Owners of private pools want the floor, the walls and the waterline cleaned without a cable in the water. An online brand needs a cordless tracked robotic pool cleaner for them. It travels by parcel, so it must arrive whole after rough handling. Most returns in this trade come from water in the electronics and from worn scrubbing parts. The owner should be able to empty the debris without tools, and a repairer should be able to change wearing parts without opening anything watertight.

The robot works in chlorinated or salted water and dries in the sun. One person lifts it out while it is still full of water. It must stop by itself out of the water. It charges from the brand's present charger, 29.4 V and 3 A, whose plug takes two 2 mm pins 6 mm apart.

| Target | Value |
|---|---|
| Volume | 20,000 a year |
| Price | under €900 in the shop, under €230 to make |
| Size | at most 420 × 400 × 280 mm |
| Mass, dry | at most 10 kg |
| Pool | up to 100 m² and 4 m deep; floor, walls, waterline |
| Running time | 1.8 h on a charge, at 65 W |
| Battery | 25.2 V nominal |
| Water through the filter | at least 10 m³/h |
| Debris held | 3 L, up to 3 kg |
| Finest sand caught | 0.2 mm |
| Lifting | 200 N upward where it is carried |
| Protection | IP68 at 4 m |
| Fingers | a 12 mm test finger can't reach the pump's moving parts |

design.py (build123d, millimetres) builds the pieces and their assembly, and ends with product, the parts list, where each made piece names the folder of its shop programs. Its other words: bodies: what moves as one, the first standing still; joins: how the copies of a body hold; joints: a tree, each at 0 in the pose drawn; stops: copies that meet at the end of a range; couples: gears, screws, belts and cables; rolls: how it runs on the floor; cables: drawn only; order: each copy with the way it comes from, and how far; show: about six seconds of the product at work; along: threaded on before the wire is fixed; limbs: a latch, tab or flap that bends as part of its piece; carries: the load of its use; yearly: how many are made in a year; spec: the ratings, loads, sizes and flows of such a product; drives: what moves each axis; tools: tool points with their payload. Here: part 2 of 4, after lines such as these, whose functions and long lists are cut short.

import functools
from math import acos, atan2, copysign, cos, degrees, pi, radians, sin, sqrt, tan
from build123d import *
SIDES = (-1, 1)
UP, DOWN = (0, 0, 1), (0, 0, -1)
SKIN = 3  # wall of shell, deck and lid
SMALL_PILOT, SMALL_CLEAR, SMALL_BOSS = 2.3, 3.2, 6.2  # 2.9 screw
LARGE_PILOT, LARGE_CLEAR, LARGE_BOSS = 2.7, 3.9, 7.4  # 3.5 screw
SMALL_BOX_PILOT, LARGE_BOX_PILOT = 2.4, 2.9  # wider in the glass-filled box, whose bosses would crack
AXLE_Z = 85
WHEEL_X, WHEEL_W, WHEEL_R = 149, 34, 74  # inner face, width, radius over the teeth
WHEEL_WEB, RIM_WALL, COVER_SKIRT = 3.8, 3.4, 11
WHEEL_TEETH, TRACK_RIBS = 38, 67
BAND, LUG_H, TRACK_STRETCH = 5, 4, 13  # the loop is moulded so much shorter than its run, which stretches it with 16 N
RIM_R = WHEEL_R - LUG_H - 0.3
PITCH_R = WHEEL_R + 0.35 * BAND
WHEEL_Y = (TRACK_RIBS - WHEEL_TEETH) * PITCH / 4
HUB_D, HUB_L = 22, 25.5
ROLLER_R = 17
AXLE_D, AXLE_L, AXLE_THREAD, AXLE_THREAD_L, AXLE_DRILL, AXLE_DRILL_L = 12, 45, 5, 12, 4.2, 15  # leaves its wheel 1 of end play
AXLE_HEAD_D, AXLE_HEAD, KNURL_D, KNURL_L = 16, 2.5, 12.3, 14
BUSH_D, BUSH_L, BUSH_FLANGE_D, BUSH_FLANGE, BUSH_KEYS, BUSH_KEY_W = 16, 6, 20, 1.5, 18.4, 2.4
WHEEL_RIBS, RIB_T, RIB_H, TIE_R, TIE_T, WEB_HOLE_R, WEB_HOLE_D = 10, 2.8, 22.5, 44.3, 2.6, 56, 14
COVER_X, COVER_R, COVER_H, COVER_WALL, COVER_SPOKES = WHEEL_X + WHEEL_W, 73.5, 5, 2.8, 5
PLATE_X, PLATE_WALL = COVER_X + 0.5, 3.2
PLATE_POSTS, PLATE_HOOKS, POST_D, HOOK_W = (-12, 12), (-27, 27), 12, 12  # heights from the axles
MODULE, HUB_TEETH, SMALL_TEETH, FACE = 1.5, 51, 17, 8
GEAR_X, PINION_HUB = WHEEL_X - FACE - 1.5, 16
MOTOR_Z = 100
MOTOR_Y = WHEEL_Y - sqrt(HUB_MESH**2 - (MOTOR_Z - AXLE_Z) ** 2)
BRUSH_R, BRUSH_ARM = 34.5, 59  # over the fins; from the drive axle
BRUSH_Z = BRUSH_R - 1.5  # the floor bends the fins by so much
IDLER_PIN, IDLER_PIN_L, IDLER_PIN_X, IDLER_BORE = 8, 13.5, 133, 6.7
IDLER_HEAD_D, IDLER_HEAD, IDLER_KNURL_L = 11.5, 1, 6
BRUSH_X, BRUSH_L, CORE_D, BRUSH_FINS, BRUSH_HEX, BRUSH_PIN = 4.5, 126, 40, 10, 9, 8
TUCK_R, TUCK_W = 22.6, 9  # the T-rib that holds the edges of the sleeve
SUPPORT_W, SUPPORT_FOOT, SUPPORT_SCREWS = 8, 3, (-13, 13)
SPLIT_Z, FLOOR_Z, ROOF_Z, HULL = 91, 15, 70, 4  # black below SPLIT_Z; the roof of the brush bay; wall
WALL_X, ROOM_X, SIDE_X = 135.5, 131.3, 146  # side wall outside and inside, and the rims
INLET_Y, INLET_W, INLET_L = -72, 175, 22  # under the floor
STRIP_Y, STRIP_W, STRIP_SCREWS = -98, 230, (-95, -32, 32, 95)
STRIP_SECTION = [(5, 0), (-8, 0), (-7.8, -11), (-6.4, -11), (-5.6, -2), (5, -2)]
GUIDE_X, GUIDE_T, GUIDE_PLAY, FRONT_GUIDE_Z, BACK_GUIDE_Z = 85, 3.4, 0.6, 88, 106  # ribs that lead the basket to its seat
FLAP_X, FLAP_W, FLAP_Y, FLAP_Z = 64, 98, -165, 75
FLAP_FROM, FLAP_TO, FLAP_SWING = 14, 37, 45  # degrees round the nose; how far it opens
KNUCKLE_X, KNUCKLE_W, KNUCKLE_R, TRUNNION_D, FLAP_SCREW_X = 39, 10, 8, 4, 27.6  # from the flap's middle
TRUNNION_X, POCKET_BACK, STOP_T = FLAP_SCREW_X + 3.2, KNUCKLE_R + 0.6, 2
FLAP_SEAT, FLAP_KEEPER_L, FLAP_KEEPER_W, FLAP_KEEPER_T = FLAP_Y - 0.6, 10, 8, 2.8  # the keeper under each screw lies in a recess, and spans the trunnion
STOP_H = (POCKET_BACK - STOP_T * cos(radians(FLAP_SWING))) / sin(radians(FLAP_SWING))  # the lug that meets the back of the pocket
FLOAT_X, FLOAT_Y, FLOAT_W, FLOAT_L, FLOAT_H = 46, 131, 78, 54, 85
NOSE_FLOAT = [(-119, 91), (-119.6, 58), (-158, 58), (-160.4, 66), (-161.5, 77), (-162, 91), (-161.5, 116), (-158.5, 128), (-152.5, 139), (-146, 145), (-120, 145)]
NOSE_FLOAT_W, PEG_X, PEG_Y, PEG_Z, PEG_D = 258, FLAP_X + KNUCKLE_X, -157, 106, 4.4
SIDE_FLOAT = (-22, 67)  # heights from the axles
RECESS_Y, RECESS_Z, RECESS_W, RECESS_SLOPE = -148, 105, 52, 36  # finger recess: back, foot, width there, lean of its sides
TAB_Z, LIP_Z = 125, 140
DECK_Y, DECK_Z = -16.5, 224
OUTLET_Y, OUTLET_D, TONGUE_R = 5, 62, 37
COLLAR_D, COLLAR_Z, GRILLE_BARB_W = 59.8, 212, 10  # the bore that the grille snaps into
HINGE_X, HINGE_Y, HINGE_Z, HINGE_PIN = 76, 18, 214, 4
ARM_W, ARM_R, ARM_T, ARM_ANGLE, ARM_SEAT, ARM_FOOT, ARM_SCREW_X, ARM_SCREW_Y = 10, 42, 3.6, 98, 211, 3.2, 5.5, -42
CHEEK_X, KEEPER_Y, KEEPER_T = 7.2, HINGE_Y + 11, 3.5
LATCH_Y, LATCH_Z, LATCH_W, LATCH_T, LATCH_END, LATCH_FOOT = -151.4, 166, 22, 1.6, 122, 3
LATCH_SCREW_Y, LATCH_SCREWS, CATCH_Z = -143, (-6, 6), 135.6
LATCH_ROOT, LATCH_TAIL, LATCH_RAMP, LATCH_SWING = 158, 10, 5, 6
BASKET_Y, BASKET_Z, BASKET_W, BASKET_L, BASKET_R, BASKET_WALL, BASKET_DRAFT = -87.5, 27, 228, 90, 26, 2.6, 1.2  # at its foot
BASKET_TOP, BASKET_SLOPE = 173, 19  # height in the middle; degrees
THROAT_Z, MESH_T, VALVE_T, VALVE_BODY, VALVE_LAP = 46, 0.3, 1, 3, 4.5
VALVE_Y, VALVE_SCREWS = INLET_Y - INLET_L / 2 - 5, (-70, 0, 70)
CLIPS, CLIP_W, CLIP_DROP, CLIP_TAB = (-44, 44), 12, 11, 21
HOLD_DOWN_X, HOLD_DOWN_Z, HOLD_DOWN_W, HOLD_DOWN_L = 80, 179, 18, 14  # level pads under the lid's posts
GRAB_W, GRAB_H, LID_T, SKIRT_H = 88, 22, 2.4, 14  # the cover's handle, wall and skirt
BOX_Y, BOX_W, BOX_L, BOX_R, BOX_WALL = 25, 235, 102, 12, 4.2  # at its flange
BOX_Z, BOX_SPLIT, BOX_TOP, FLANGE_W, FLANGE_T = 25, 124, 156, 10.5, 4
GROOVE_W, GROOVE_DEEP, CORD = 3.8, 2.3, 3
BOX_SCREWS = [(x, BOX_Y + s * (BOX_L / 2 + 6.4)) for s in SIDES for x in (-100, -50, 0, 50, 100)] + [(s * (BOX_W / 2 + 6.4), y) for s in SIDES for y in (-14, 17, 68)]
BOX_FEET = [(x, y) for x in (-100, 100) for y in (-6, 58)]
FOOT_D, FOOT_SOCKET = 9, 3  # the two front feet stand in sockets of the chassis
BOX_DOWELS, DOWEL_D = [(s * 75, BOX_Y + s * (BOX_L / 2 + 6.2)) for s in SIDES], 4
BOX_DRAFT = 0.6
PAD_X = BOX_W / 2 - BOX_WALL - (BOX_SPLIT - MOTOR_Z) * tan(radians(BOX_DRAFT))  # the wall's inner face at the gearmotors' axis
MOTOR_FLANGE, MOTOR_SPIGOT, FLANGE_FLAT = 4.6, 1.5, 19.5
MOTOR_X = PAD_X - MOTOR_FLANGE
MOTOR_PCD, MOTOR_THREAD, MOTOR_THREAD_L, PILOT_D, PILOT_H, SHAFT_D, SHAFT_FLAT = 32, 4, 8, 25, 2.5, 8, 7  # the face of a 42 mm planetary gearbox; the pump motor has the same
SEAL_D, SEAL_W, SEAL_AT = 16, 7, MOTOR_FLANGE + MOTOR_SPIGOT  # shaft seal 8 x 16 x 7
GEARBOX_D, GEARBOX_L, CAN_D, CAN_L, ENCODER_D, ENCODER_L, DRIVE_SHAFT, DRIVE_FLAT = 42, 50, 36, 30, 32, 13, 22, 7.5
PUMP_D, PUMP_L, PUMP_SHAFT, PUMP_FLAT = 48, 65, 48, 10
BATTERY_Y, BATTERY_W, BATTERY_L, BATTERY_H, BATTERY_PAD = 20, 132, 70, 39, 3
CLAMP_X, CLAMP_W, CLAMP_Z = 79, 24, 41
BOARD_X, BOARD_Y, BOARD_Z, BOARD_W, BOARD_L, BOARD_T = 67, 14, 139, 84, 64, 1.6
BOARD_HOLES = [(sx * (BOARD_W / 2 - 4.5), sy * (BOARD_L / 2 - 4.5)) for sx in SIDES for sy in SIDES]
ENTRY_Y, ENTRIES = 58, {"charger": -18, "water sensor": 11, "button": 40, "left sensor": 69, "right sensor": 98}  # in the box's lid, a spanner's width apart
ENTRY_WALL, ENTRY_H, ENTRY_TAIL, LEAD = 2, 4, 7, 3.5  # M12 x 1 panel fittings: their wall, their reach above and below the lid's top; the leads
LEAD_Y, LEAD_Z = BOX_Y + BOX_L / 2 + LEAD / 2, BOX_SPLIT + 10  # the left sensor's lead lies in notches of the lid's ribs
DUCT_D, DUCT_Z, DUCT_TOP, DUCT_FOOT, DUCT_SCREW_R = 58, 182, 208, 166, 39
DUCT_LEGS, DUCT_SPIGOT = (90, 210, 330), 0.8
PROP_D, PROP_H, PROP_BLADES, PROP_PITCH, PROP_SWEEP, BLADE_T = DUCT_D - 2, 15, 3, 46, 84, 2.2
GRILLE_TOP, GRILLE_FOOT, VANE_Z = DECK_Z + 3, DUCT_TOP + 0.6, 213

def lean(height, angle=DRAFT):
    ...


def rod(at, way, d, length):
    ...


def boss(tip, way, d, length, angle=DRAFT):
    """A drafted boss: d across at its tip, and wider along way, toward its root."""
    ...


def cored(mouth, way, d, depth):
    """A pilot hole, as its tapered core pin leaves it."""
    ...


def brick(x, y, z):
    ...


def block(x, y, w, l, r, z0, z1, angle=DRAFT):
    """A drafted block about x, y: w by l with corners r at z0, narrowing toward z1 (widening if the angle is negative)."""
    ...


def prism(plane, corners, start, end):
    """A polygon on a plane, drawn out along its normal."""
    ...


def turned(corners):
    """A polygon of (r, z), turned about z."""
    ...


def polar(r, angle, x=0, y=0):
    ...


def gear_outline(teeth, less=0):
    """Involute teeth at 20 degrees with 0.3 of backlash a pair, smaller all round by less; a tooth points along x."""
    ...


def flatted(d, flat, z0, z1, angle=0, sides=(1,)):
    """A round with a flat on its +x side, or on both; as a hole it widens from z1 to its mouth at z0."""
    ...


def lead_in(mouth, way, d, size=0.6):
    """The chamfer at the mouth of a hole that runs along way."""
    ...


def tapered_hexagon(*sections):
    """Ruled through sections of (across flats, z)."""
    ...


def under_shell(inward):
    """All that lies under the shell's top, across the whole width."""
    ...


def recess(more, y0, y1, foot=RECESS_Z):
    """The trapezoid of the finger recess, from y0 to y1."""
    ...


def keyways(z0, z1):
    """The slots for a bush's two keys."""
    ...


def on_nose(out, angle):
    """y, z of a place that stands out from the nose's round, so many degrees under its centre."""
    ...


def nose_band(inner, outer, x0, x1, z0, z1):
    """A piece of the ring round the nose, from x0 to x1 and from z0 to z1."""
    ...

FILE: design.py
def make_flap():
    low, high = on_nose(0, FLAP_TO)[1], on_nose(0, FLAP_FROM)[1]
    with BuildPart() as flap:
        add(nose_band(0.1, 2.1, -FLAP_W / 2, FLAP_W / 2, low, high))
        add([nose_band(1, 3.8, x - 1, x + 1, low, high) for x in [(k - 3) * (FLAP_W - 8) / 6 for k in range(7)]])  # ribs
        add(nose_band(1, 3.2, -FLAP_W / 2 + 4, FLAP_W / 2 - 4, high - 2, high))
        for s in SIDES:
            x, w = s * KNUCKLE_X, KNUCKLE_W / 2
            add(nose_band(0.1, 2.9, x - w + 1.5, x + w - 1.5, high - 2, FLAP_Z - 6))
            add(Plane((x, FLAP_Y, FLAP_Z), z_dir=(1, 0, 0)) * turned([(0, -w), (KNUCKLE_R - 1.2, 0.2 - w), (KNUCKLE_R, 1.4 - w), (KNUCKLE_R, w - 1.4), (KNUCKLE_R - 1.2, w - 0.2), (0, w)]))
            add(rod((x, FLAP_Y, FLAP_Z), (-s, 0, 0), TRUNNION_D, KNUCKLE_X - TRUNNION_X))
            add(brick((x - 3, x + 3), (FLAP_Y, FLAP_Y + STOP_T), (FLAP_Z + KNUCKLE_R - 2, FLAP_Z + STOP_H)))
            add(Plane.XZ * block(x, FLAP_Z, KNUCKLE_W - 4.4, 2 * KNUCKLE_R - 5, 1, -FLAP_Y - 9, -FLAP_Y + 4.2, 2), mode=Mode.SUBTRACT)  # cored from behind
    return flap.part


def make_flap_keeper():
    """Its screw lies on the z axis; its notch closes the bearing of a trunnion."""
    with BuildPart() as keeper:
        add(block(0.7, 0, FLAP_KEEPER_L, FLAP_KEEPER_W, 1, 0, FLAP_KEEPER_T, 2))
        add([rod((0, 0, 0), UP, SMALL_CLEAR, FLAP_KEEPER_T), rod((TRUNNION_X - FLAP_SCREW_X - 0.2, 0, FLAP_SEAT - FLAP_Y), (1, 0, 0), TRUNNION_D + 0.4, 5)], mode=Mode.SUBTRACT)
    return keeper.part


def make_floor_strip():
    """A rubber blade that dams the water on the latch side of the inlet."""
    with BuildPart() as strip:
        with BuildSketch(Plane.YZ):
            Polygon(*STRIP_SECTION, align=None)
        extrude(amount=STRIP_W / 2, both=True)
        add([rod((x, 0, 1), DOWN, SMALL_CLEAR, 4) for x in STRIP_SCREWS], mode=Mode.SUBTRACT)
    return strip.part


def axle_profile():
    r, knurl, head = AXLE_D / 2, KNURL_D / 2, AXLE_HEAD_D / 2
    return [(0, -AXLE_HEAD), (head - 0.5, -AXLE_HEAD), (head, 0.5 - AXLE_HEAD), (head, 0), (knurl, 0), (knurl, KNURL_L), (r, KNURL_L + 0.8), (r, AXLE_L - 0.8), (r - 0.8, AXLE_L), (0, AXLE_L)]


def make_axle():
    """Pressed in from inside the hull up to its head, which bears on z = 0. Its straight knurl keeps it from turning with the wheel's screw."""
    with BuildPart() as axle:
        add(turned(axle_profile()))
        hole = [(0, 0), (AXLE_THREAD / 2, 0), (AXLE_THREAD / 2, AXLE_THREAD_L), (AXLE_DRILL / 2, AXLE_THREAD_L), (AXLE_DRILL / 2, AXLE_DRILL_L), (0, AXLE_DRILL_L + AXLE_DRILL / 2 / tan(radians(59)))]
        add(turned([(r, AXLE_L - z) for r, z in hole]), mode=Mode.SUBTRACT)
    return axle.part


def make_bush():
    """Flange on z = 0, shank below. It is pressed into its seat, 0.08 tight, and two keys keep it from turning; 0.3 of play on the journal before it is pressed."""
    bore, seat = AXLE_D / 2 + 0.15, BUSH_D / 2 + 0.04
    with BuildPart() as bush:
        with BuildSketch(Plane.XZ):
            Polygon((bore + 0.4, -BUSH_L), (seat - 0.4, -BUSH_L), (seat, 0.6 - BUSH_L), (seat, 0), (BUSH_FLANGE_D / 2, 0), (BUSH_FLANGE_D / 2, BUSH_FLANGE),
                    (bore + 0.4, BUSH_FLANGE), (bore, BUSH_FLANGE - 0.4), (bore, 0.4 - BUSH_L), align=None)
        revolve(axis=Axis.Z)
        add([block(s * (BUSH_KEYS / 2 - 1), 0, 2, BUSH_KEY_W, 0, 0, 1 - BUSH_L) for s in SIDES])
    return bush.part


def hub(parting):
    """The hub of a wheel or roller, with a bush seat at each end."""
    r, seat = HUB_D / 2, BUSH_D / 2
    return turned([(seat + 0.4, 0), (r - lean(parting), 0), (r, parting), (r - lean(HUB_L - parting), HUB_L), (seat + 0.4, HUB_L), (seat, HUB_L - 0.4), (seat, HUB_L - BUSH_L),
                   (seat - 0.2, HUB_L / 2), (seat, BUSH_L), (seat, 0.4)])


def hub_keyways():
    return [keyways(-1, BUSH_L - 0.5), keyways(HUB_L - BUSH_L + 0.5, HUB_L + 1)]


def make_wheel():
    """Its inner face lies on z = 0. All four come from one mould; the gear of the two idler wheels runs free."""
    inner, top = RIM_R - RIM_WALL, WHEEL_W
    with BuildPart() as wheel:
        with BuildSketch(Plane.XZ):  # web, guide flange and rim, with the bead that holds the cover
            Polygon((HUB_D / 2 - 1, 0), (WHEEL_R, 0), (WHEEL_R, 2), (RIM_R, 2), (RIM_R - 0.3, top), (inner + 0.5, top), (inner - 0.3, top - 6), (inner - 0.3, top - 6.6), (inner + 0.35, top - 7),
                    (inner - 0.1, WHEEL_WEB), (HUB_D / 2 - 1, WHEEL_WEB), align=None)
        revolve(axis=Axis.Z)
        add(hub(1))
        tooth = Solid.make_loft([Wire.make_polygon([(r - less, s * (w - less), z) for r, w, s in ((RIM_R - 1, 2.1, -1), (WHEEL_R, 1.5, -1), (WHEEL_R, 1.5, 1), (RIM_R - 1, 2.1, 1))]) for z, less in ((1, 0.03), (top, 0.33))], ruled=True)
        with PolarLocations(0, WHEEL_TEETH):
            add(tooth)
        with PolarLocations(0, WHEEL_RIBS):
            add(block((HUB_D / 2 + inner) / 2, 0, inner - HUB_D / 2 + 2.4, RIB_T, 0, 1, RIB_H, 0.55))
        add(turned([(TIE_R - TIE_T / 2, 1), (TIE_R + TIE_T / 2, 1), (TIE_R + 1, RIB_H - 1), (TIE_R - 1, RIB_H - 1)]))  # a ring ties the ribs
        add([block(s * (inner - 1.5), 0, 5, RIB_T - 0.5, 0, RIB_H - 1, top - 1.5, 0.55) for s in SIDES])  # keys for the cover
        with BuildSketch():
            add(gear_outline(HUB_TEETH))
            Circle(MODULE * HUB_TEETH / 2 - 4.8, mode=Mode.SUBTRACT)
        extrude(amount=-FACE)
        with PolarLocations(WEB_HOLE_R, WHEEL_RIBS, 180 / WHEEL_RIBS):  # the water runs out here
            Cylinder(WEB_HOLE_D / 2, 4 * WHEEL_WEB, mode=Mode.SUBTRACT)
        add(hub_keyways(), mode=Mode.SUBTRACT)
    return wheel.part


def make_roller():
    r, middle = ROLLER_R, HUB_L / 2
    with BuildPart() as roller:
        add(hub(middle))
        with BuildSketch(Plane.XZ):
            Polygon((HUB_D / 2 - 1, middle - 1.2), (r - 2.6, middle - 1.2), (r - 2.4, 2), (r - 0.15, 2), (r, middle), (r - 0.15, HUB_L - 2), (r - 2.4, HUB_L - 2), (r - 2.6, middle + 1.2), (HUB_D / 2 - 1, middle + 1.2), align=None)
        revolve(axis=Axis.Z)
        add(hub_keyways(), mode=Mode.SUBTRACT)
    return roller.part


TRACK_Y = WHEEL_Y - TRACK_STRETCH / 4  # the centres of the loop's ends, as moulded


def track_place(share):
    """Centre of curvature and angle of the band's normal, that share of the loop from the top of the drive wheel toward the latch end."""
    straight, half = 2 * TRACK_Y, pi * PITCH_R
    run = share * 2 * (straight + half)
    for s in (1, -1):
        if run <= straight:
            return s * (TRACK_Y - run), 90 * s
        if run <= straight + half:
            return -s * TRACK_Y, 90 * s + degrees((run - straight) / PITCH_R)
        run -= straight + half


def make_track():
    """Drawn at its moulded length, so that its two ends lie in the wheels that stretch it; its inner edge is on z = 0."""
    top, foot = AXLE_Z, WHEEL_R + BAND - 0.5
    rib = Solid.make_loft([Wire.make_polygon([(r, s * w, z) for s, z in ((-1, a), (1, a), (1, b), (-1, b))]) for r, w, a, b in ((foot, 2.1, 0, WHEEL_W), (top - 2.5, 1.5, 0.6, WHEEL_W - 0.6), (top, 1.1, 2.4, WHEEL_W - 2.8))], ruled=True)
    lug = prism(Plane.XY, [(WHEEL_R + 1, -3.9), (WHEEL_R + 1, 3.9), (WHEEL_R - LUG_H, 2.6), (WHEEL_R - LUG_H, -2.6)], 2.4, WHEEL_W - 0.4)
    places = [Location((y, 0, 0), (0, 0, angle)) for y, angle in (track_place(k / TRACK_RIBS) for k in range(TRACK_RIBS))]
    with BuildPart() as track:
        with BuildSketch():
            SlotCenterToCenter(2 * TRACK_Y, 2 * (WHEEL_R + BAND))
            SlotCenterToCenter(2 * TRACK_Y, 2 * WHEEL_R, mode=Mode.SUBTRACT)
        extrude(amount=WHEEL_W)
        with Locations(places):
            add([rib, lug])
    return track.part


def cover_pockets(more, z):
    """The hollows between the five forked spokes, from their floor at z up to the face."""
    pockets = []
    for corners, r, turn in (([(15, 0), (53, -21), (57, 0), (53, 21)], 3, 0), ([(38, 0), (57, -5), (57, 5)], 1, 180 / COVER_SPOKES)):
        with BuildPart() as pocket:
            with BuildSketch(Plane.XY.offset(z)) as floor:
                Polygon(*corners, align=None)
                fillet(floor.vertices().sort_by(Axis.X)[0], 2 * r if turn == 0 else r)
                offset(amount=0.5 + more)
            extrude(amount=COVER_H - z + (0.2 if not more else -1), taper=-40)
        pockets += [Rot(0, 0, turn + k * 360 / COVER_SPOKES) * pocket.part for k in range(COVER_SPOKES)]
    return pockets


def make_wheel_cover():
    skirt, under = RIM_R - RIM_WALL - 0.45, COVER_H - COVER_WALL
    with BuildPart() as cover:
        with BuildSketch(Plane.XZ):
            Polygon((0, COVER_H), (65, COVER_H), (69.5, 2.2), (70, 1.6), (COVER_R - 0.4, 1.6), (COVER_R, 1.2), (COVER_R, 0), (skirt, 0), (skirt - 0.3, -COVER_SKIRT),
                    (skirt - 1.7, -COVER_SKIRT), (skirt - 2, 1.6), (skirt - 2.6, under), (0, under), align=None)
        revolve(axis=Axis.Z)
        # four barbs on slit tongues, ramped both ways; two notches for the wheel's keys, and one under the rim for a blade to prise it off
        barbs = turned([(skirt - 1, -6.8), (skirt - 0.1, -6.8), (skirt + 0.7, -7.3), (skirt + 0.7, -7.9), (skirt - 0.35, 0.1 - COVER_SKIRT), (skirt - 1, 0.1 - COVER_SKIRT)])
        add([barbs & brick((s * 40, s * 48), (-COVER_R, COVER_R), (-12, 0)) for s in SIDES])
        add([brick((s * x - 0.8, s * x + 0.8), (-COVER_R, COVER_R), (-12, -0.2)) for s in SIDES for x in (39.4, 48.6)], mode=Mode.SUBTRACT)
        add(brick((-6, 6), (-COVER_R - 1, -skirt - 1), (-1, 0.65)), mode=Mode.SUBTRACT)
        add([block(0, s * skirt, RIB_T + 0.1, 10, 0, -COVER_SKIRT - 0.1, -1) for s in SIDES], mode=Mode.SUBTRACT)
        add(cover_pockets(1, COVER_H - 2.8 - COVER_WALL))
        add(cover_pockets(0, COVER_H - 2.8), mode=Mode.SUBTRACT)
    return cover.part


def make_side_plate():
    """Between the wheel covers; its inner face lies on z = 0. With the track peeled off, its two hooks can be pinched free."""
    reach, clear = PLATE_X - WALL_X, COVER_R + 1
    catch = PLATE_X - ROOM_X + 0.2
    with BuildPart() as plate:
        with BuildSketch():
            Rectangle(2 * 70, 2 * (WHEEL_R + 0.5))
        extrude(amount=PLATE_WALL)
        for sx in SIDES:
            for sy in SIDES:  # the tabs that guide the track's edge
                add(prism(Plane.XY, [(sx * 36, sy * 71), (sx * 70, sy * 71), (sx * 70, sy * 76), (sx * 67, sy * 79), (sx * 44, sy * 79), (sx * 36, sy * (WHEEL_R + 0.5))], 0, PLATE_WALL))
                add(block(sx * 55, sy * 75.4, 24, 5, 2, 1, PLATE_WALL + 1.5, 12))
                add(block(sx * 55, sy * 75.4, 15, 2, 0.8, PLATE_WALL + 1.6, PLATE_WALL, 5), mode=Mode.SUBTRACT)
        add([Pos(s * WHEEL_Y, 0) * turned([(0, -1), (clear, -1), (clear, 1.4), (clear + 3, PLATE_WALL + 0.1), (clear + 3, 6), (0, 6)]) for s in SIDES], mode=Mode.SUBTRACT)
        for z in PLATE_POSTS:
            add(boss((0, z, -reach), UP, POST_D, reach, 0.55) - boss((0, z, 0), DOWN, POST_D - 4.4, reach + 1, 0.55))
        for z in PLATE_HOOKS:
            s = 1 if z > 0 else -1
            add(block(0, z, HOOK_W + 1, 3.2, 0, 0.5, -catch - 4, 0.55))
            add(prism(Plane.YZ, [(z, -catch), (z + s * 3, -catch), (z + s * 3, -catch - 0.8), (z + s * 0.9, -catch - 4), (z, -catch - 4)], 1.5 - HOOK_W / 2, HOOK_W / 2 - 1.5))
    return plate.part


# ---------------------------------------------------------------- gears and brushes


def small_gear():
    """The teeth, drafted toward their outer face and hollowed from it."""
    with BuildPart() as gear:
        add(Solid.make_loft([Pos(0, 0, z) * gear_outline(SMALL_TEETH, lean(z, 0.6)).outer_wire() for z in (0, FACE)], ruled=True))
        add(boss((0, 0, 3), UP, 15, FACE, 2), mode=Mode.SUBTRACT)
    return gear.part


def make_pinion():
    """The motor's shaft alone carries it, by two flats and a screw: the round centres it, and the flats have 0.15 of room. Its hub passes the chassis wall with 0.8 of room all round."""
    shaft_end, r = MOTOR_X + DRIVE_SHAFT - GEAR_X, PINION_HUB / 2
    end = shaft_end - DRIVE_FLAT + 0.1
    with BuildPart() as pinion:
        add(small_gear())
        add(turned([(0, end), (r - 0.8, end), (r - lean(end + 0.6, 0.55), end + 0.6), (r, 0), (0, 0)]))
        add([flatted(SHAFT_D + 0.05, SHAFT_FLAT + 0.1, end - 1, shaft_end, sides=SIDES), flatted(SHAFT_D + 0.02, SHAFT_FLAT, end - 0.1, end + 0.7, 35, SIDES)], mode=Mode.SUBTRACT)
        add([rod((0, 0, end), UP, 3.3, 20), boss((0, 0, shaft_end + 3), UP, 7.6, 20)], mode=Mode.SUBTRACT)
    return pinion.part


def make_idler_gear():
    """It runs on a steel pin, under the middle of both meshes; the pin's head lies flush in its hollow, clear of the wheel."""
    bore = IDLER_PIN + 0.25
    with BuildPart() as idler:
        add(small_gear())
        add(boss((0, 0, IDLER_BORE), DOWN, IDLER_PIN + 3.8, IDLER_BORE - 2, 2))
        add([rod((0, 0, 0), UP, bore, IDLER_BORE), lead_in((0, 0, 0), UP, bore, 0.4), lead_in((0, 0, IDLER_BORE), DOWN, bore, 0.3)], mode=Mode.SUBTRACT)
    return idler.part


def idler_pin_profile():
    r, head, top = IDLER_PIN / 2, IDLER_HEAD_D / 2, IDLER_PIN_L + IDLER_HEAD
    return [(0, top), (head - 0.4, top), (head, top - 0.4), (head, IDLER_PIN_L), (r, IDLER_PIN_L), (r, 0.6), (r - 0.6, 0), (0, 0)]


def make_idler_pin():
    """Its knurled end is pressed to the floor of its hole, at z = 0; that leaves the gear 0.6 of end play under the head."""
    with BuildPart() as pin:
        add(turned(idler_pin_profile()))
    return pin.part


def make_brush_gear():
    """Its journal runs in the chassis wall, and its tapered hexagon is pushed into the brush core. The wheel in front of it keeps it there."""
    journal = GEAR_X - BRUSH_X - BRUSH_L - 0.3
    with BuildPart() as gear:
        add(small_gear())
        add(boss((0, 0, -journal), UP, AXLE_D - 2 * lean(journal, 0.55), journal, 0.55))
        add(tapered_hexagon((BRUSH_HEX, -journal), (BRUSH_HEX - 2 * lean(15), -journal - 15), (BRUSH_HEX - 3.5, -journal - 18)))
        add(boss((0, 0, -journal - 14), UP, 4.4, journal + 20, 1.5), mode=Mode.SUBTRACT)
    return gear.part


def make_brush_core():
    """From the centre support at z = 0 outward. Four ribs stand out of the drum and key the sleeve; one has a T-head."""
    r, middle, slope = CORE_D / 2, BRUSH_L / 2, lean(BRUSH_L / 2)
    with BuildPart() as core:
        with BuildSketch(Plane.XZ):
            Polygon((0, middle - 1.3), (BRUSH_PIN / 2 + 0.3 - slope, middle - 1.3), (BRUSH_PIN / 2 + 0.3, 0.5), (BRUSH_PIN / 2 + 0.8, 0), (7, 0), (7 + slope, middle - 1.3), (r - 2.6 - 2 * slope, middle - 1.3), (r - 2.6 - slope, 0), (r - slope, 0),
                    (r, middle), (r - slope, BRUSH_L), (r - 2.6 - slope, BRUSH_L), (r - 2.6 - 2 * slope, middle + 1.3), (7 + slope, middle + 1.3), (7, BRUSH_L), (0, BRUSH_L), align=None)
        revolve(axis=Axis.Z)
        with PolarLocations(0, 4):
            add([block((r + 7.6) / 2, 0, r - 4.4, 2.8, 0, middle, end, 0.55) for end in (0, BRUSH_L)])
        for end in (0, BRUSH_L):
            add([block(r + 2, 0, 4, 2.8, 0, middle, end, 0.55), block(TUCK_R + 1.1, 0, 2.8, TUCK_W, 0, middle, end, 0.55)])
        add(tapered_hexagon((BRUSH_HEX + 1.4, BRUSH_L), (BRUSH_HEX - 0.1, BRUSH_L - 1), (BRUSH_HEX - 0.08 - 2 * lean(middle - 1.3), middle + 1.3)), mode=Mode.SUBTRACT)
    return core.part


def make_brush_sleeve():
    """Soft, and slit: it wraps round the core in place, with its edges tucked under the T-rib. The fins are thin enough to bend under the robot's few newtons."""
    r = CORE_D / 2 - 0.6
    with BuildPart() as sleeve:
        with BuildSketch():
            Circle(r + 4.8)
            with PolarLocations(0, BRUSH_FINS, 180 / BRUSH_FINS):
                Polygon((r, -1.2), (BRUSH_R, -0.5), (BRUSH_R, 0.5), (r, 1.2), align=None)
            Circle(r, mode=Mode.SUBTRACT)
            with PolarLocations(r, 4):
                Rectangle(4, 2.9, mode=Mode.SUBTRACT)
            with Locations((TUCK_R, 0)):
                Rectangle(6, 2.9, mode=Mode.SUBTRACT)
                Rectangle(3, TUCK_W + 0.2, align=(Align.MIN, Align.CENTER), mode=Mode.SUBTRACT)
        extrude(amount=BRUSH_L)
    return sleeve.part


def make_brush_support():
    """Screwed from below to the roof of the bay, through the gap between the two brushes; the pin lies along z."""
    up = ROOF_Z - BRUSH_Z
    with BuildPart() as support:
        with BuildSketch(Plane.XY.offset(-1.8)):
            Polygon((-7, 0), (7, 0), (8.6, up - 1), (-8.6, up - 1), align=None)
        extrude(amount=3.6)
        Cylinder(7.4, SUPPORT_W)
        add(brick((SUPPORT_SCREWS[0] - 5, SUPPORT_SCREWS[1] + 5), (up - SUPPORT_FOOT, up), (-SUPPORT_W / 2, SUPPORT_W / 2)))
        add([rod((0, 0, -5), UP, BRUSH_PIN - 0.08, 10), *(rod((y, up, 0), (0, -1, 0), LARGE_CLEAR, SUPPORT_FOOT) for y in SUPPORT_SCREWS)], mode=Mode.SUBTRACT)
    return support.part


def make_float():
    """It stands in a pocket over the brushes; the shell above keeps it from rising out."""
    with BuildPart() as foam:
        add(block(0, 0, FLOAT_W, FLOAT_L, 5, 0, FLOAT_H, 1))
        add(Pos(0, -FLOAT_Y, -ROOF_Z - HULL) * under_shell(SKIN + 1), mode=Mode.INTERSECT)
    return foam.part


def make_nose_float():
    """It fills the nose above the drains, 9 clear of the basket's mesh. It is pushed onto two pegs, and the shell keeps it down."""
    with BuildPart() as foam:
        with BuildSketch(Plane.YZ):
            Polygon(*NOSE_FLOAT, align=None)
        extrude(amount=NOSE_FLOAT_W / 2, both=True)
        add([block(0, BASKET_Y, BASKET_W + 12, BASKET_L + 17, BASKET_R + 4, NOSE_FLOAT[0][1], end, -1) for end in (50, 150)], mode=Mode.SUBTRACT)
        add(recess(SKIN + 1, -170, -130, RECESS_Z - 2.5), mode=Mode.SUBTRACT)
        add([brick((s * FLAP_X + t * (FLAP_SCREW_X - 5.6), s * FLAP_X + t * (KNUCKLE_X + 9)), (-170, FLAP_Y + POCKET_BACK + 3.4), (50, FLAP_Z + STOP_H + 3.8)) for s in SIDES for t in SIDES], mode=Mode.SUBTRACT)
        add([block(0, -150, GUIDE_T + 1, 40, 0, 50, FRONT_GUIDE_Z + 0.5), *(boss((s * PEG_X, PEG_Y, PEG_Z + 0.5), DOWN, PEG_D - 0.6, 20) for s in SIDES)], mode=Mode.SUBTRACT)
    return foam.part


def make_side_float():
    """It is pushed onto the posts behind a side plate, between the wheels; it lies against the plate on z = 0."""
    low, high = SIDE_FLOAT
    with BuildPart() as foam:
        with BuildSketch():
            with Locations((0, (low + high) / 2)):
                Rectangle(WHEEL_Y + 15, high - low)
            with Locations([(s * WHEEL_Y, 0) for s in SIDES]):
                Circle(WHEEL_R + 2, mode=Mode.SUBTRACT)
            with Locations([(0, z) for z in PLATE_POSTS]):
                Circle(POST_D / 2, mode=Mode.SUBTRACT)
            with Locations((0, PLATE_HOOKS[1])):
                RectangleRounded(HOOK_W + 3, 8, 1, mode=Mode.SUBTRACT)
        extrude(amount=-WHEEL_W - 1)
    return foam.part


# ---------------------------------------------------------------- hinge, latch and basket


def make_hinge_arm():
    """A goose neck with a rib along its back, drawn in side view about its pin; x is the product's y."""
    foot, toe, heel = ARM_SEAT - HINGE_Z, ARM_SCREW_Y - HINGE_Y - 4, ARM_T - ARM_R
    spoke, inner, w, slope = 180 + ARM_ANGLE, ARM_R - ARM_T, ARM_W / 2, lean(ARM_W / 2)
    with BuildPart() as arm:
        add(turned([(inner + slope, -w), (ARM_R - slope, -w), (ARM_R, 0), (ARM_R - slope, w), (inner + slope, w), (inner, 0)]))
        add(prism(Plane.XY, [(0, foot - 1.5), (-60, foot - 1.5), (-60, -60), polar(60, spoke)], -w, w), mode=Mode.INTERSECT)
        for s in SIDES:
            add(Rot(0, 0, spoke) * block(ARM_R / 2 + 0.1, 0, ARM_R + 0.2, ARM_T, 0, 0, s * w))
            add(block((toe + heel) / 2 + 0.1, foot - ARM_FOOT / 2, heel - toe + 0.2, ARM_FOOT, 0, 0, s * (ARM_SCREW_X + 3.5)))
            add(boss((0, 0, s * w), (0, 0, -s), HINGE_PIN + 5.2, w))
        with BuildSketch():
            with BuildLine():
                back, belly = (ThreePointArc([polar(r, a) for a in angles]) for r, angles in ((ARM_R + 6, (202, 235, spoke + 8)), (ARM_R - 1, (spoke, 225, 186))))
                Polyline(back @ 1, polar(4, spoke + 90), (0, 0), belly @ 0)
                Polyline(belly @ 1, (toe + 1, foot - 1), (toe + 1, foot - ARM_FOOT - 2), back @ 0)
            make_face()
        extrude(amount=1.4, both=True)
        add([rod((0, 0, -ARM_W), UP, HINGE_PIN - 0.08, 2 * ARM_W), *(rod((ARM_SCREW_Y - HINGE_Y, foot + 1, s * ARM_SCREW_X), (0, -1, 0), SMALL_CLEAR, 6) for s in SIDES)], mode=Mode.SUBTRACT)
    return arm.part


def make_keeper():
    """A fork under the hinge pin, which lies along x at y = 0."""
    back = KEEPER_Y - HINGE_Y
    with BuildPart() as keeper:
        with BuildSketch() as fork:
            with Locations((0, back / 2)):
                RectangleRounded(2 * CHEEK_X + 7, back + 8, 2)
            with Locations((0, 0)):
                Rectangle(ARM_W + 1, 12, mode=Mode.SUBTRACT)
            with Locations([(s * CHEEK_X, back) for s in SIDES]):
                Circle(SMALL_CLEAR / 2, mode=Mode.SUBTRACT)
        extrude(amount=-KEEPER_T)
    return keeper.part


def make_latch():
    """A springy leaf with a barb, drawn in side view; x is the product's y. A finger under its hooked tail bends it off the catch: with 6 N outward, or 20 N upward. A shelf closes the slot that it hangs in."""
    front, back, barb, tail = LATCH_Y, LATCH_Y + LATCH_T, RECESS_Y + 1.4, LATCH_Y - LATCH_TAIL
    ramp = lambda y: CATCH_Z - 0.3 - (y - RECESS_Y + 0.3) * tan(radians(LATCH_RAMP))
    with BuildPart() as latch:
        with BuildSketch():
            Polygon((LATCH_SCREW_Y + 3.6, LATCH_Z), (front + 1.5, LATCH_Z), (front, LATCH_Z - 1.5), (front, LIP_Z + 2.2), (front - 3.1, LIP_Z + 2), (front - 3.1, LIP_Z + 0.2), (front, LIP_Z),
                    (front, LATCH_END + 3.6), (front - 1.5, LATCH_END + 2.2), (tail, LATCH_END + 1.4), (tail, LATCH_END - 2), (tail + 1.4, LATCH_END - 2), (tail + 2, LATCH_END), (back - 1, LATCH_END), (back + 0.8, LATCH_END + 1.5),
                    (back + 0.8, CATCH_Z - 6.5), (barb, ramp(barb) - 1), (barb, ramp(barb)), (back, ramp(back)), (back, LATCH_ROOT - 1), (back + 1.2, LATCH_ROOT + 2), (back + 1.2, LATCH_Z - LATCH_FOOT),
                    (LATCH_SCREW_Y + 3.6, LATCH_Z - LATCH_FOOT), align=None)
        extrude(amount=LATCH_W / 2, both=True, taper=0.55)
        add([rod((LATCH_SCREW_Y, LATCH_Z + 1, x), (0, -1, 0), SMALL_CLEAR, 5) for x in LATCH_SCREWS], mode=Mode.SUBTRACT)
    return latch.part


BASKET_RIM = Plane((0, BASKET_Y, BASKET_TOP), x_dir=(1, 0, 0), z_dir=(0, -sin(radians(BASKET_SLOPE)), cos(radians(BASKET_SLOPE))))


def basket_form(inward, z0):
    """The basket's outer form, moved inward, from z0 to above its rim."""
    more = (z0 - BASKET_Z) * lean(1, BASKET_DRAFT) - inward
    return block(0, BASKET_Y, BASKET_W + 2 * more, BASKET_L + 2 * more, BASKET_R + more, z0, 230, -BASKET_DRAFT)


def over_rim(rise):
    return prism(BASKET_RIM, [(-150, -100), (150, -100), (150, 100), (-150, 100)], rise, 120)


def rim_z(y):
    return BASKET_TOP + (y - BASKET_Y) * tan(radians(BASKET_SLOPE))


def basket_wall(nx, ny):
    """The inner face of the wall that looks along nx, ny: x along its foot, y up the wall, z out of the basket."""
    tilt = radians(BASKET_DRAFT)
    foot = (nx * (BASKET_W / 2 - BASKET_WALL), BASKET_Y + ny * (BASKET_L / 2 - BASKET_WALL), BASKET_Z)
    return Plane(foot, x_dir=(-ny, nx, 0), z_dir=(nx * cos(tilt), ny * cos(tilt), -sin(tilt)))


def mesh_outline(nx, ny):
    """The corners of that wall's mesh panel."""
    half = (BASKET_L if nx else BASKET_W) / 2 - BASKET_R - 0.5
    top = lambda u: rim_z(BASKET_Y + (u * nx if nx else ny * BASKET_L / 2)) - BASKET_Z - 6
    return [(-half, 16), (half, 16), (half, top(half)), (-half, top(-half))]


def basket_windows(nx, ny):
    (left, low), (right, _), (_, high_right), (_, high_left) = mesh_outline(nx, ny)
    columns, bar = 1 if nx else 4, 3
    top = lambda u: high_left + (high_right - high_left) * (u - left) / (right - left) - 7
    edges = [left + 1 + (right - left - 2) * k / columns for k in range(columns + 1)]
    middle = 72
    panes = [pane for a, b in zip(edges, edges[1:]) for pane in (
        [(a + bar, low + 4), (b - bar, low + 4), (b - bar, middle - bar), (a + bar, middle - bar)],
        [(a + bar, middle + bar), (b - bar, middle + bar), (b - bar, top(b - bar)), (a + bar, top(a + bar))])]
    rim = lambda pane, out, more: Wire.make_polygon([basket_wall(nx, ny).from_local_coords((u + s * more, v + t * more, out)) for (u, v), s, t in zip(pane, (-1, 1, 1, -1), (-1, -1, 1, 1))])
    return [Solid.make_loft([rim(pane, -0.5, 0), rim(pane, BASKET_WALL + 0.5, 0.3)], ruled=True) for pane in panes]


def clip_place(ny):
    """y, z of the top edge of the outer face at the front or the back."""
    z = rim_z(BASKET_Y + ny * (BASKET_L / 2 + 3))
    return BASKET_Y + ny * (BASKET_L / 2 + lean(z - BASKET_Z, BASKET_DRAFT)), z


WALLS = [(0, -1), (0, 1), (1, 0), (-1, 0)]


def mesh_place(nx, ny):
    """The mesh lies flush in the wall's inner face; the left side's is the right side's, turned over."""
    return basket_wall(nx, ny).location * (Rot(0, 180, 0) if nx < 0 else Pos(0, 0, MESH_T))


def wall_meshes():
    return [mesh_place(nx, ny) * mesh(mesh_outline(abs(nx), ny)) for nx, ny in WALLS]

def make_basket():
    """Moulded over its four mesh panels."""
    floor = BASKET_Z + BASKET_WALL
    with BuildPart() as basket:
        add(basket_form(0, BASKET_Z))
        add([basket_form(BASKET_WALL, floor), over_rim(0)], mode=Mode.SUBTRACT)
        add([pane for wall in WALLS for pane in basket_windows(*wall)], mode=Mode.SUBTRACT)
        add([block(0, INLET_Y, INLET_W + 5, INLET_L + 5, 3, BASKET_Z, end) for end in (BASKET_Z - 4.5, THROAT_Z)])  # the throat; its chamfered spigot stands in the chassis
        add(block(0, INLET_Y, INLET_W + 4.85, INLET_L + 4.85, 3, BASKET_Z - 4.5, BASKET_Z - 6, 18))
        add([boss((x, VALVE_Y, THROAT_Z), DOWN, SMALL_BOSS, THROAT_Z - floor + 1) for x in VALVE_SCREWS])
        add(block(0, INLET_Y, INLET_W + 1, INLET_L + 1, 1.5, BASKET_Z - 6.1, THROAT_Z + 0.1), mode=Mode.SUBTRACT)
        add([cored((x, VALVE_Y, THROAT_Z), DOWN, SMALL_PILOT, THROAT_Z - floor) for x in VALVE_SCREWS], mode=Mode.SUBTRACT)
        for ny in SIDES:
            y, z = clip_place(ny)
            add([prism(Plane.YZ, [(y - ny * u, z - CLIP_DROP + v) for u, v in ((1, 4.8), (0.2, 4.8), (-1.6, 0.8), (-1.6, 0), (1, 0))], x - CLIP_W / 2, x + CLIP_W / 2) for x in CLIPS])
        add(wall_meshes(), mode=Mode.SUBTRACT)
    return basket.part


def cover_windows():
    """Two rows of three; a seventh lies under the handle."""
    half, reach, mid = BASKET_W / 2 - 16, BASKET_L / 2 - 8, GRAB_W / 2
    panes = [[(s * x0, t * y0), (s * x1, t * y0), (s * x1, t * y1), (s * x0, t * y1)] for s in SIDES for t in SIDES for x0, x1, y0, y1 in [(mid + 4, half, 3, reach)]]
    panes += [[(3 - mid, t * y0), (mid - 3, t * y0), (mid - 3, t * y1), (3 - mid, t * y1)] for t, y0, y1 in ((1, 18, reach), (-1, 18, reach))]
    return [prism(Plane.XY, [(x, BASKET_Y + y * cos(radians(BASKET_SLOPE))) for x, y in pane], 140, 200) for pane in panes]


def under_grab():
    return block(0, BASKET_Y, GRAB_W - 5, 24, 0, 150, BASKET_TOP + GRAB_H - 4.4)


def hold_down_pads(less=0):
    return [block(s * HOLD_DOWN_X, BASKET_Y, HOLD_DOWN_W - 2 * less, HOLD_DOWN_L - 2 * less, 0, 165, HOLD_DOWN_Z - less) for s in SIDES]


def cover_form(wall):
    """The room inside the cover's skirt, larger by wall; it sits a little back, as the basket is wider at its high end."""
    more = 3.9 + wall
    return block(0, BASKET_Y + 0.5, BASKET_W + 2 * more + 0.6, BASKET_L + 2 * more, BASKET_R + more, 130, 200, 0.55)


def make_basket_cover():
    """Two ribs lead the handle's load to the four clips. Behind each, a tongue holds the basket's wall against a squeeze: they let go only when their tabs are pulled outward."""
    top, reach = BASKET_TOP + GRAB_H, BASKET_L / 2 + 3
    ridge = prism(Plane.YZ, [(BASKET_Y + y, z) for y, z in ((-reach, 150), (-reach, rim_z(BASKET_Y - reach) + 5), (-9, top - 1), (reach, top - 1), (reach, 150))], -GRAB_W, GRAB_W)
    with BuildPart() as cover:
        add(cover_form(2.1) & over_rim(-SKIRT_H))
        add([over_rim(LID_T), cover_form(0) - over_rim(0), *cover_windows()], mode=Mode.SUBTRACT)
        add(block(0, BASKET_Y, GRAB_W + 1, 14, 0, 160, top) & over_rim(1))
        add([block(s * (GRAB_W / 2 - 0.6), BASKET_Y, 3.2, 2 * reach - 0.4, 0, 150, top) & ridge & over_rim(1) for s in SIDES])
        add([pad & over_rim(0) for pad in hold_down_pads()])
        add([under_grab(), *hold_down_pads(LID_T)], mode=Mode.SUBTRACT)
        for ny in SIDES:
            y, z = clip_place(ny)
            inner, across = y - ny * (BASKET_WALL + 0.35), (y - ny * 0.5, y + ny * 5)
            add([prism(Plane.YZ, [(inner - ny * u, z + v) for u, v in ((0, 4), (0, -4.5), (0.9, -6.5), (1.9, -6.5), (2.1, 4))], x - CLIP_TAB / 2, x + CLIP_TAB / 2) - over_rim(1) for x in CLIPS])
            add([brick((x - CLIP_W / 2 - 0.7, x + CLIP_W / 2 + 0.7), across, (z - CLIP_DROP - 0.5, z - CLIP_DROP + 5)) for x in CLIPS], mode=Mode.SUBTRACT)
            add([brick((x + s * CLIP_TAB / 2, x + s * (CLIP_TAB / 2 + 1.6)), across, (z - 20, z - 1)) for x in CLIPS for s in SIDES], mode=Mode.SUBTRACT)
    return cover.part


def mesh(corners):
    """Woven mesh of 180 micron; the weave isn't drawn"""
    with BuildPart() as panel:
        with BuildSketch() as outline:
            Polygon(*corners, align=None)
            fillet(outline.vertices(), 2)
        extrude(amount=-MESH_T)
    return panel.part


def make_front_mesh():
    return mesh(mesh_outline(0, -1))


def make_back_mesh():
    return mesh(mesh_outline(0, 1))


def make_side_mesh():
    return mesh(mesh_outline(1, 0))


def make_top_mesh():
    return mesh([(sx * (BASKET_W / 2 - 12), sy * (BASKET_L / 2 - 3)) for sx, sy in ((-1, -1), (1, -1), (1, 1), (-1, 1))])


def make_inlet_valve():
    """A silicone flap on the throat; its screws lie on y = 0. It bends at a thin hinge, and its thick body bears the water above it when the robot is lifted out."""
    hinge, end = 8.5, INLET_Y + (INLET_L + 1) / 2 + VALVE_LAP - VALVE_Y
    with BuildPart() as valve:
        with BuildSketch():
            with Locations((0, -5)):
                RectangleRounded(INLET_W + 8, end + 5, 3, align=(Align.CENTER, Align.MIN))
            with Locations([(x, 0) for x in VALVE_SCREWS]):
                Circle(SMALL_CLEAR / 2, mode=Mode.SUBTRACT)
        extrude(amount=VALVE_T)
        add(block(0, (hinge + end - 0.5) / 2, INLET_W + 7, end - 0.5 - hinge, 2.5, VALVE_T, VALVE_BODY, 10))
    return valve.part


def make_valve_strip():
    with BuildPart() as strip:
        with BuildSketch():
            with Locations((0, -0.5)):
                RectangleRounded(INLET_W, 8, 2)
            with Locations([(x, 0) for x in VALVE_SCREWS]):
                Circle(SMALL_CLEAR / 2, mode=Mode.SUBTRACT)
        extrude(amount=2.4)
    return strip.part


# ---------------------------------------------------------------- sealed box and pump

BOX_FLOOR = BOX_Z + BOX_WALL
BATTERY_Z = BOX_FLOOR + BATTERY_PAD * 2 / 3  # the pad is squeezed by a third
MOTOR_HOLES = [polar(MOTOR_PCD / 2, a) for a in (45, 135, 225, 315)]


def box_form(inward, z1):
    """The box's outer form, moved inward, from its flange to z1."""
    return block(0, BOX_Y, BOX_W - 2 * inward, BOX_L - 2 * inward, BOX_R - inward, BOX_SPLIT, z1, BOX_DRAFT)


def box_ring(out, width, z0, z1):
    """A ring that follows the wall; its middle lies so far out from the wall's outer face."""
    with BuildPart() as ring:
        with BuildSketch(Plane((0, BOX_Y, z0))):
            for more, mode in ((out + width / 2, Mode.ADD), (out - width / 2, Mode.SUBTRACT)):
                RectangleRounded(BOX_W + 2 * more, BOX_L + 2 * more, BOX_R + more, mode=mode)
        extrude(amount=z1 - z0)
    return ring.part


def motor_seat(wall):
    """What is added to a wall for a motor's seal, and what is cut; the motor's flange lies against z = 0."""
    end = MOTOR_SPIGOT + SEAL_W + 0.4
    bore = turned([(0, -1), (SEAL_D / 2, -1), (SEAL_D / 2, end - 0.6), (SEAL_D / 2 + 0.3, end), (0, end)])
    return [boss((0, 0, end), DOWN, SEAL_D + 5, end - 1)], [bore, *(rod((x, y, -1), UP, MOTOR_THREAD + 0.2, wall + 1.5) for x, y in MOTOR_HOLES)]


def side_plane(s, x, y, z):
    """On side s, with its z pointing out of the robot and its x toward the handle end."""
    return Plane((s * x, y, z), x_dir=(0, 1, 0), z_dir=(s, 0, 0))


SEAT_T = BOX_W / 2 - PAD_X  # the wall under the gearmotors' screws


def make_box_base():
    foot = FLOOR_Z + HULL
    with BuildPart() as base:
        add([box_form(0, BOX_Z), box_form(-FLANGE_W, BOX_SPLIT - FLANGE_T)])
        add([boss((x, y, BOX_SPLIT - 12), UP, LARGE_BOSS, 9) for x, y in BOX_SCREWS])
        add([boss((x, y, foot), UP, FOOT_D, BOX_Z - foot + 1) for x, y in BOX_FEET])
        add([block(x, BOX_Y, 2.6, BOX_L - 16, 0, BOX_Z + 1, BOX_Z - 5) for x in (-66, -22, 22, 66)])
        add([side_plane(s, PAD_X, MOTOR_Y, MOTOR_Z) * solid for s in SIDES for solid in (*motor_seat(SEAT_T)[0], rod((0, 0, 1), UP, MOTOR_PCD + 9, SEAT_T - 1))])
        add([box_form(BOX_WALL, BOX_FLOOR), box_ring(-0.5, GROOVE_W, BOX_SPLIT - GROOVE_DEEP, BOX_SPLIT)], mode=Mode.SUBTRACT)
        add([block(s * (PAD_X - 1), MOTOR_Y, 6, 3, 0, BOX_FLOOR - 1, MOTOR_Z - FLANGE_FLAT - 0.2) for s in SIDES])  # ledges for the flanges' flats
        add(box_ring(-0.5, GROOVE_W + 2.6, BOX_SPLIT - FLANGE_T - 1.5, BOX_SPLIT - GROOVE_DEEP))
        add([boss((s * CLAMP_X, BATTERY_Y, CLAMP_Z), DOWN, LARGE_BOSS, CLAMP_Z - BOX_FLOOR + 1) for s in SIDES])
        add([boss((x, y, BOX_FLOOR + 3.5), DOWN, FOOT_D, 4) for x, y in BOX_FEET])  # they close the feet's holes
        spans = [(BATTERY_Y + s * (BATTERY_L / 2 + 0.2), BOX_Y + s * (BOX_L / 2 - 2.5)) for s in SIDES]
        add([block(x, (a + b) / 2, 3, abs(b - a), 0, BOX_FLOOR - 1, BATTERY_Z + BATTERY_H) for a, b in spans for x in (-54, -18, 18, 54)])  # ribs, and the battery's cradle
        cuts = [cored((x, y, BOX_SPLIT), DOWN, LARGE_BOX_PILOT, 10.5) for x, y in BOX_SCREWS]
        cuts += [cored((x, y, foot), UP, LARGE_BOX_PILOT, 10) for x, y in BOX_FEET]
        cuts += [rod((x, y, BOX_SPLIT), DOWN, DOWEL_D + 0.25, FLANGE_T) for x, y in BOX_DOWELS]
        cuts += [cored((s * CLAMP_X, BATTERY_Y, CLAMP_Z), DOWN, LARGE_BOX_PILOT, CLAMP_Z - BOX_FLOOR) for s in SIDES]
        add(cuts + [side_plane(s, PAD_X, MOTOR_Y, MOTOR_Z) * cut for s in SIDES for cut in motor_seat(SEAT_T)[1]], mode=Mode.SUBTRACT)
    return base.part


def duct_screws():
    return [polar(DUCT_SCREW_R, a, 0, OUTLET_Y) for a in DUCT_LEGS]


def make_box_lid():
    ceiling, pump = BOX_TOP - BOX_WALL, Pos(0, OUTLET_Y, BOX_TOP - BOX_WALL)
    with BuildPart() as lid:
        add([box_form(0, BOX_TOP), box_form(-FLANGE_W, BOX_SPLIT + FLANGE_T)])
        add(box_form(BOX_WALL, ceiling), mode=Mode.SUBTRACT)
        add([pump * solid for solid in (*motor_seat(BOX_WALL)[0], rod((0, 0, -0.5), UP, GEARBOX_D, 1))])
        add(pump * Rot(0, BOX_DRAFT, 0) * rod((0, 0, 0), DOWN, GEARBOX_D + 1, 2), mode=Mode.SUBTRACT)  # the seat slopes as the base's walls do, so that one flange serves all motors
        add(pump * block(FLANGE_FLAT + 1.7, 0, 3, 6, 0, 1, -3))
        add([boss((x, y, DUCT_FOOT + DUCT_SPIGOT), DOWN, LARGE_BOSS, DUCT_FOOT - BOX_TOP + 2) for x, y in duct_screws()])
        add([Pos(x, y, BOX_SPLIT) * turned([(0, 1), (DOWEL_D / 2, 1), (DOWEL_D / 2 - 0.05, -3), (DOWEL_D / 2 - 0.8, -4), (0, -4)]) for x, y in BOX_DOWELS])
        add([boss((BOARD_X + x, BOARD_Y + y, BOARD_Z), UP, SMALL_BOSS, ceiling - BOARD_Z + 1) for x, y in BOARD_HOLES])
        add([block(x, BOX_Y + s * (BOX_L / 2 + 4), 2.4, 12, 0, BOX_SPLIT + 1, BOX_SPLIT + 14, 2) for s in SIDES for x in (-75, -25, 25, 75)])  # ribs on the flange
        cuts = [rod((x, y, BOX_SPLIT), UP, LARGE_CLEAR, FLANGE_T) for x, y in BOX_SCREWS]
        cuts += [cored((x, y, DUCT_FOOT + DUCT_SPIGOT), DOWN, LARGE_BOX_PILOT, 12) for x, y in duct_screws()]
        cuts += [cored((BOARD_X + x, BOARD_Y + y, BOARD_Z), UP, SMALL_BOX_PILOT, ceiling - BOARD_Z) for x, y in BOARD_HOLES]
        cuts += [cut for x in ENTRIES.values() for cut in (rod((x, ENTRY_Y, ceiling), UP, 12.2, BOX_WALL), boss((x, ENTRY_Y, BOX_TOP - ENTRY_WALL), DOWN, 25, BOX_WALL - ENTRY_WALL, 5))]  # for M12 panel fittings and their nuts
        cuts.append(block(0, LEAD_Y, 2 * 80, LEAD, 0, LEAD_Z - LEAD / 2, LEAD_Z + 6))
        add(cuts + [pump * cut for cut in motor_seat(BOX_WALL)[1]], mode=Mode.SUBTRACT)
    return lid.part


def make_box_gasket():
    """Drawn free; the lid squeezes it by a quarter."""
    with BuildPart() as gasket:
        add(box_ring(-0.5, CORD - 0.5, 0, CORD))
        chamfer(gasket.edges().filter_by(Axis.Z, reverse=True), 0.6)
    return gasket.part


def make_motor_flange():
    """It lies on the motor's face at z = 0, centres it in the seal's bore, backs the seal and spreads the motor's heat. A wedge, it takes up the wall's draft; a flat clocks it."""
    r, pilot, spigot, bore = GEARBOX_D / 2, PILOT_D / 2 + 0.05, SEAL_D / 2 - 0.05, SHAFT_D / 2 + 0.5
    with BuildPart() as flange:
        with BuildSketch(Plane.XZ):
            Polygon((0, 0), (r, 0), (r, 1.6), (r - 0.2, SEAL_AT), (0, SEAL_AT), align=None)
        revolve(axis=Axis.Z)
        add([Pos(0, 0, MOTOR_FLANGE) * Rot(0, BOX_DRAFT, 0) * rod((0, 0, 0), UP, 3 * r, 3), block(FLANGE_FLAT + 5, 0, 10, 2 * r, 0, 0, SEAL_AT, -2)], mode=Mode.SUBTRACT)
        add(turned([(0, 3), (spigot, 3), (spigot - 0.05, SEAL_AT - 0.4), (spigot - 0.4, SEAL_AT), (0, SEAL_AT)]))
        add(turned([(0, 0), (pilot + 0.15, 0), (pilot, PILOT_H + 0.2), (bore + 0.2, PILOT_H + 0.2), (bore, SEAL_AT), (0, SEAL_AT)]), mode=Mode.SUBTRACT)
        add([boss((x, y, MOTOR_FLANGE + 0.5), DOWN, MOTOR_THREAD + 0.3, MOTOR_FLANGE + 0.5, 3) for x, y in MOTOR_HOLES], mode=Mode.SUBTRACT)
    return flange.part


def make_battery_pad():
    with BuildPart() as pad:
        with BuildSketch():
            RectangleRounded(BATTERY_W - 4, BATTERY_L - 4, 4)
        extrude(amount=BATTERY_PAD)
    return pad.part


def make_battery_clamp():
    """A bridge over the battery; its feet stand on z = 0."""
    x, top, t = BATTERY_W / 2 + 0.3, BATTERY_Z + BATTERY_H - CLAMP_Z, 2.6
    half = [(x + 1, 0), (CLAMP_X + 6, 0), (CLAMP_X + 6, t), (x + 1 + t, t), (x + t, top + t)]
    with BuildPart() as clamp:
        with BuildSketch(Plane.XZ):
            Polygon((x, top), *half, *((-u, v) for u, v in half[::-1]), (-x, top), align=None)
        extrude(amount=CLAMP_W, both=True)
        add(block(0, 0, 200, CLAMP_W, 0, 0, top + t + 1), mode=Mode.INTERSECT)
        add([rod((s * CLAMP_X, 0, -1), UP, LARGE_CLEAR, 5) for s in SIDES], mode=Mode.SUBTRACT)
    return clamp.part


def make_board():
    """The bare board; its parts stand on the +z side, which faces down in the robot."""
    with BuildPart() as board:
        with BuildSketch():
            RectangleRounded(BOARD_W, BOARD_L, 3)
            with Locations(BOARD_HOLES):
                Circle(SMALL_CLEAR / 2, mode=Mode.SUBTRACT)
        extrude(amount=BOARD_T)
    return board.part


def duct_gaps(more=0):
    """The inlets between the duct's legs and bars, too narrow for a finger's tip to reach the propeller."""
    ring = boss((0, 0, DUCT_Z + more), DOWN, DUCT_D + 6.4 + more, DUCT_Z - DUCT_FOOT + 5)
    return ring - [Rot(0, 0, a + turn) * block(45, 0, 60, w - 2 * more, 0, DUCT_FOOT - 6, DUCT_Z + 1, -1) for a in DUCT_LEGS for turn, w in ((0, 14), *((k, 2.2) for k in range(25, 96, 14)))]


def make_duct():
    r, flare = DUCT_D / 2, lean(DUCT_TOP - DUCT_FOOT)
    with BuildPart() as duct:
        with BuildSketch(Plane.XZ):
            Polygon((r - 0.1, DUCT_TOP), (r + 2.4, DUCT_TOP), (r + 2.4 + flare, DUCT_FOOT + 2.6), (r + 7, DUCT_FOOT + 2.6), (r + 7, DUCT_FOOT), (r + flare - 0.1, DUCT_FOOT), align=None)
        revolve(axis=Axis.Z)
        add([Rot(0, 0, a) * block(DUCT_SCREW_R - 0.5, 0, 13, 12, 2, DUCT_FOOT, DUCT_FOOT + 2.6, 0) for a in DUCT_LEGS])
        add(duct_gaps(), mode=Mode.SUBTRACT)
        add([rod((*polar(DUCT_SCREW_R, a), DUCT_FOOT), UP, LARGE_CLEAR, 3) for a in DUCT_LEGS], mode=Mode.SUBTRACT)
        add([boss((*polar(DUCT_SCREW_R, a), DUCT_FOOT + DUCT_SPIGOT), DOWN, LARGE_BOSS + 0.2, 1, 15) for a in DUCT_LEGS], mode=Mode.SUBTRACT)  # the box's bosses centre it
    return duct.part


def blade(r0, r1, low, high, more=0):
    """A left-handed screw surface between two radii, from low to high about its middle, and wider by more degrees at each edge."""
    angles = [(PROP_SWEEP + 2 * more) * (k / 8 - 0.5) for k in range(9)]
    return Solid.make_loft([Wire.make_polygon([(*polar(r, a), PROP_H / 2 - PROP_PITCH * a / 360 + z) for r, z in ((r0, low), (r1, low), (r1, high), (r0, high))]) for a in angles])


def make_propeller():
    with BuildPart() as propeller:
        add(turned([(0, 0), (6.85, 0), (7, PROP_H / 2), (6.85, PROP_H), (0, PROP_H)]))
        with PolarLocations(0, PROP_BLADES):
            add(blade(6, PROP_D / 2, -BLADE_T / 2, BLADE_T / 2))
        add([flatted(SHAFT_D + 0.05, SHAFT_FLAT + 0.05, -1, PUMP_FLAT, 0.6), rod((0, 0, 0), UP, 3.3, PROP_H), boss((0, 0, PUMP_FLAT + 3), UP, 7, 3, 3)], mode=Mode.SUBTRACT)
    return propeller.part


GRILLE_CATCH, GRILLE_R = COLLAR_Z - 0.4, COLLAR_D / 2 - 0.2
GRILLE_BORE = [(GRILLE_R - 1.1, GRILLE_TOP), (GRILLE_R - 1.5, VANE_Z), (GRILLE_R - 1.3, GRILLE_FOOT)]


def make_grille():
    """Its rim lies on the deck, and two springy tongues catch under the collar; with the lid open, they can be pressed in."""
    r, low, high, tongue = OUTLET_D / 2, VANE_Z, GRILLE_TOP, GRILLE_BARB_W / 2
    with BuildPart() as grille:
        with BuildSketch(Plane.XZ):
            Polygon((GRILLE_R - 0.2, GRILLE_FOOT), (GRILLE_R, DECK_Z), (r, DECK_Z), (r, high - 0.7), (r - 0.7, high), *GRILLE_BORE, align=None)
        revolve(axis=Axis.Z)
        vanes = [Rot(0, 0, a) * block((7.5 + r - 2) / 2, 0, r - 9.5, 1.6, 0, low, high - 0.5) for a in range(30, 390, 60)]
        vanes += [Rot(0, 0, a) * block(0, size * sqrt(3) / 2, size + 0.8, 1.6, 0, low, high - 0.5) for size in (7.5, 19) for a in range(30, 390, 60)]
        add(vanes)
        barb = turned([(GRILLE_R - 0.7, GRILLE_FOOT + 0.1), (GRILLE_R - 0.25, GRILLE_FOOT + 0.1), (GRILLE_R + 0.8, GRILLE_CATCH - 0.5), (GRILLE_R + 0.8, GRILLE_CATCH), (GRILLE_R - 0.7, GRILLE_CATCH)])
        for a in (0, 180):  # a barb between two slits, and the curved finger grip
            add(Rot(0, 0, a) * (barb & brick((0, 40), (-tongue - 0.5, tongue + 0.5), (200, 230))))
            add([Rot(0, 0, a) * block(r, s * (tongue + 0.8), 9, 1.6, 0, GRILLE_FOOT - 0.1, DECK_Z - 0.2) for s in SIDES], mode=Mode.SUBTRACT)
            add(Rot(0, 0, a) * (turned([(r - 6.2, low), (r - 4.6, low), (r - 4.8, high - 1.5), (r - 6, high - 1.5)]) & block(25, -4.5, 20, 17, 0, low - 1, high)))
    return grille.part


CAP_SEAT, CAP_H = 3.2, 24  # its shoulder above the deck's seat; its height
CAP_THREAD, CAP_THREAD_L, CAP_DRILL, CAP_DRILL_L = 22, 7.5, 20.5, 10.5  # M22 x 1.5, tapped after moulding


def cap_blank():
    """As moulded; its skirt stops on z = 0, the seat in the deck, with the O-ring squeezed by a fifth."""
    with BuildPart() as cap:
        with BuildSketch(Plane.XZ):
            Polygon((12.9, 0), (14.2, 0), (14, CAP_SEAT + CAP_THREAD_L), (12.6, CAP_SEAT + CAP_THREAD_L + 1.5), (12.2, CAP_H - 1.2), (11, CAP_H), (2.4, CAP_H), (2.2, CAP_H + 2.6), (0, CAP_H + 2.6), (0, CAP_H - 2.2), (CAP_DRILL / 2 - 0.3, CAP_H - 2.2),
                    (CAP_DRILL / 2, CAP_SEAT), (12.8, CAP_SEAT), align=None)
        revolve(axis=Axis.Z)
        add([Solid.make_cone(0.75, 0.62, 10, Plane((*polar(14, a), 0))) for a in range(0, 360, 12)])  # ribs of the skirt
        add([Solid.make_cone(1.2, 0.8, CAP_H - 12, Plane((*polar(12.2, a), 10))) for a in range(0, 360, 45)])  # and of the grip
    return cap.part


def make_cap():
    with BuildPart() as cap:
        add(cap_blank())
        add([rod((0, 0, CAP_SEAT), UP, CAP_DRILL, CAP_DRILL_L), rod((0, 0, CAP_SEAT), UP, CAP_THREAD, CAP_THREAD_L)], mode=Mode.SUBTRACT)
    return cap.part


BOOT_LIP = 1
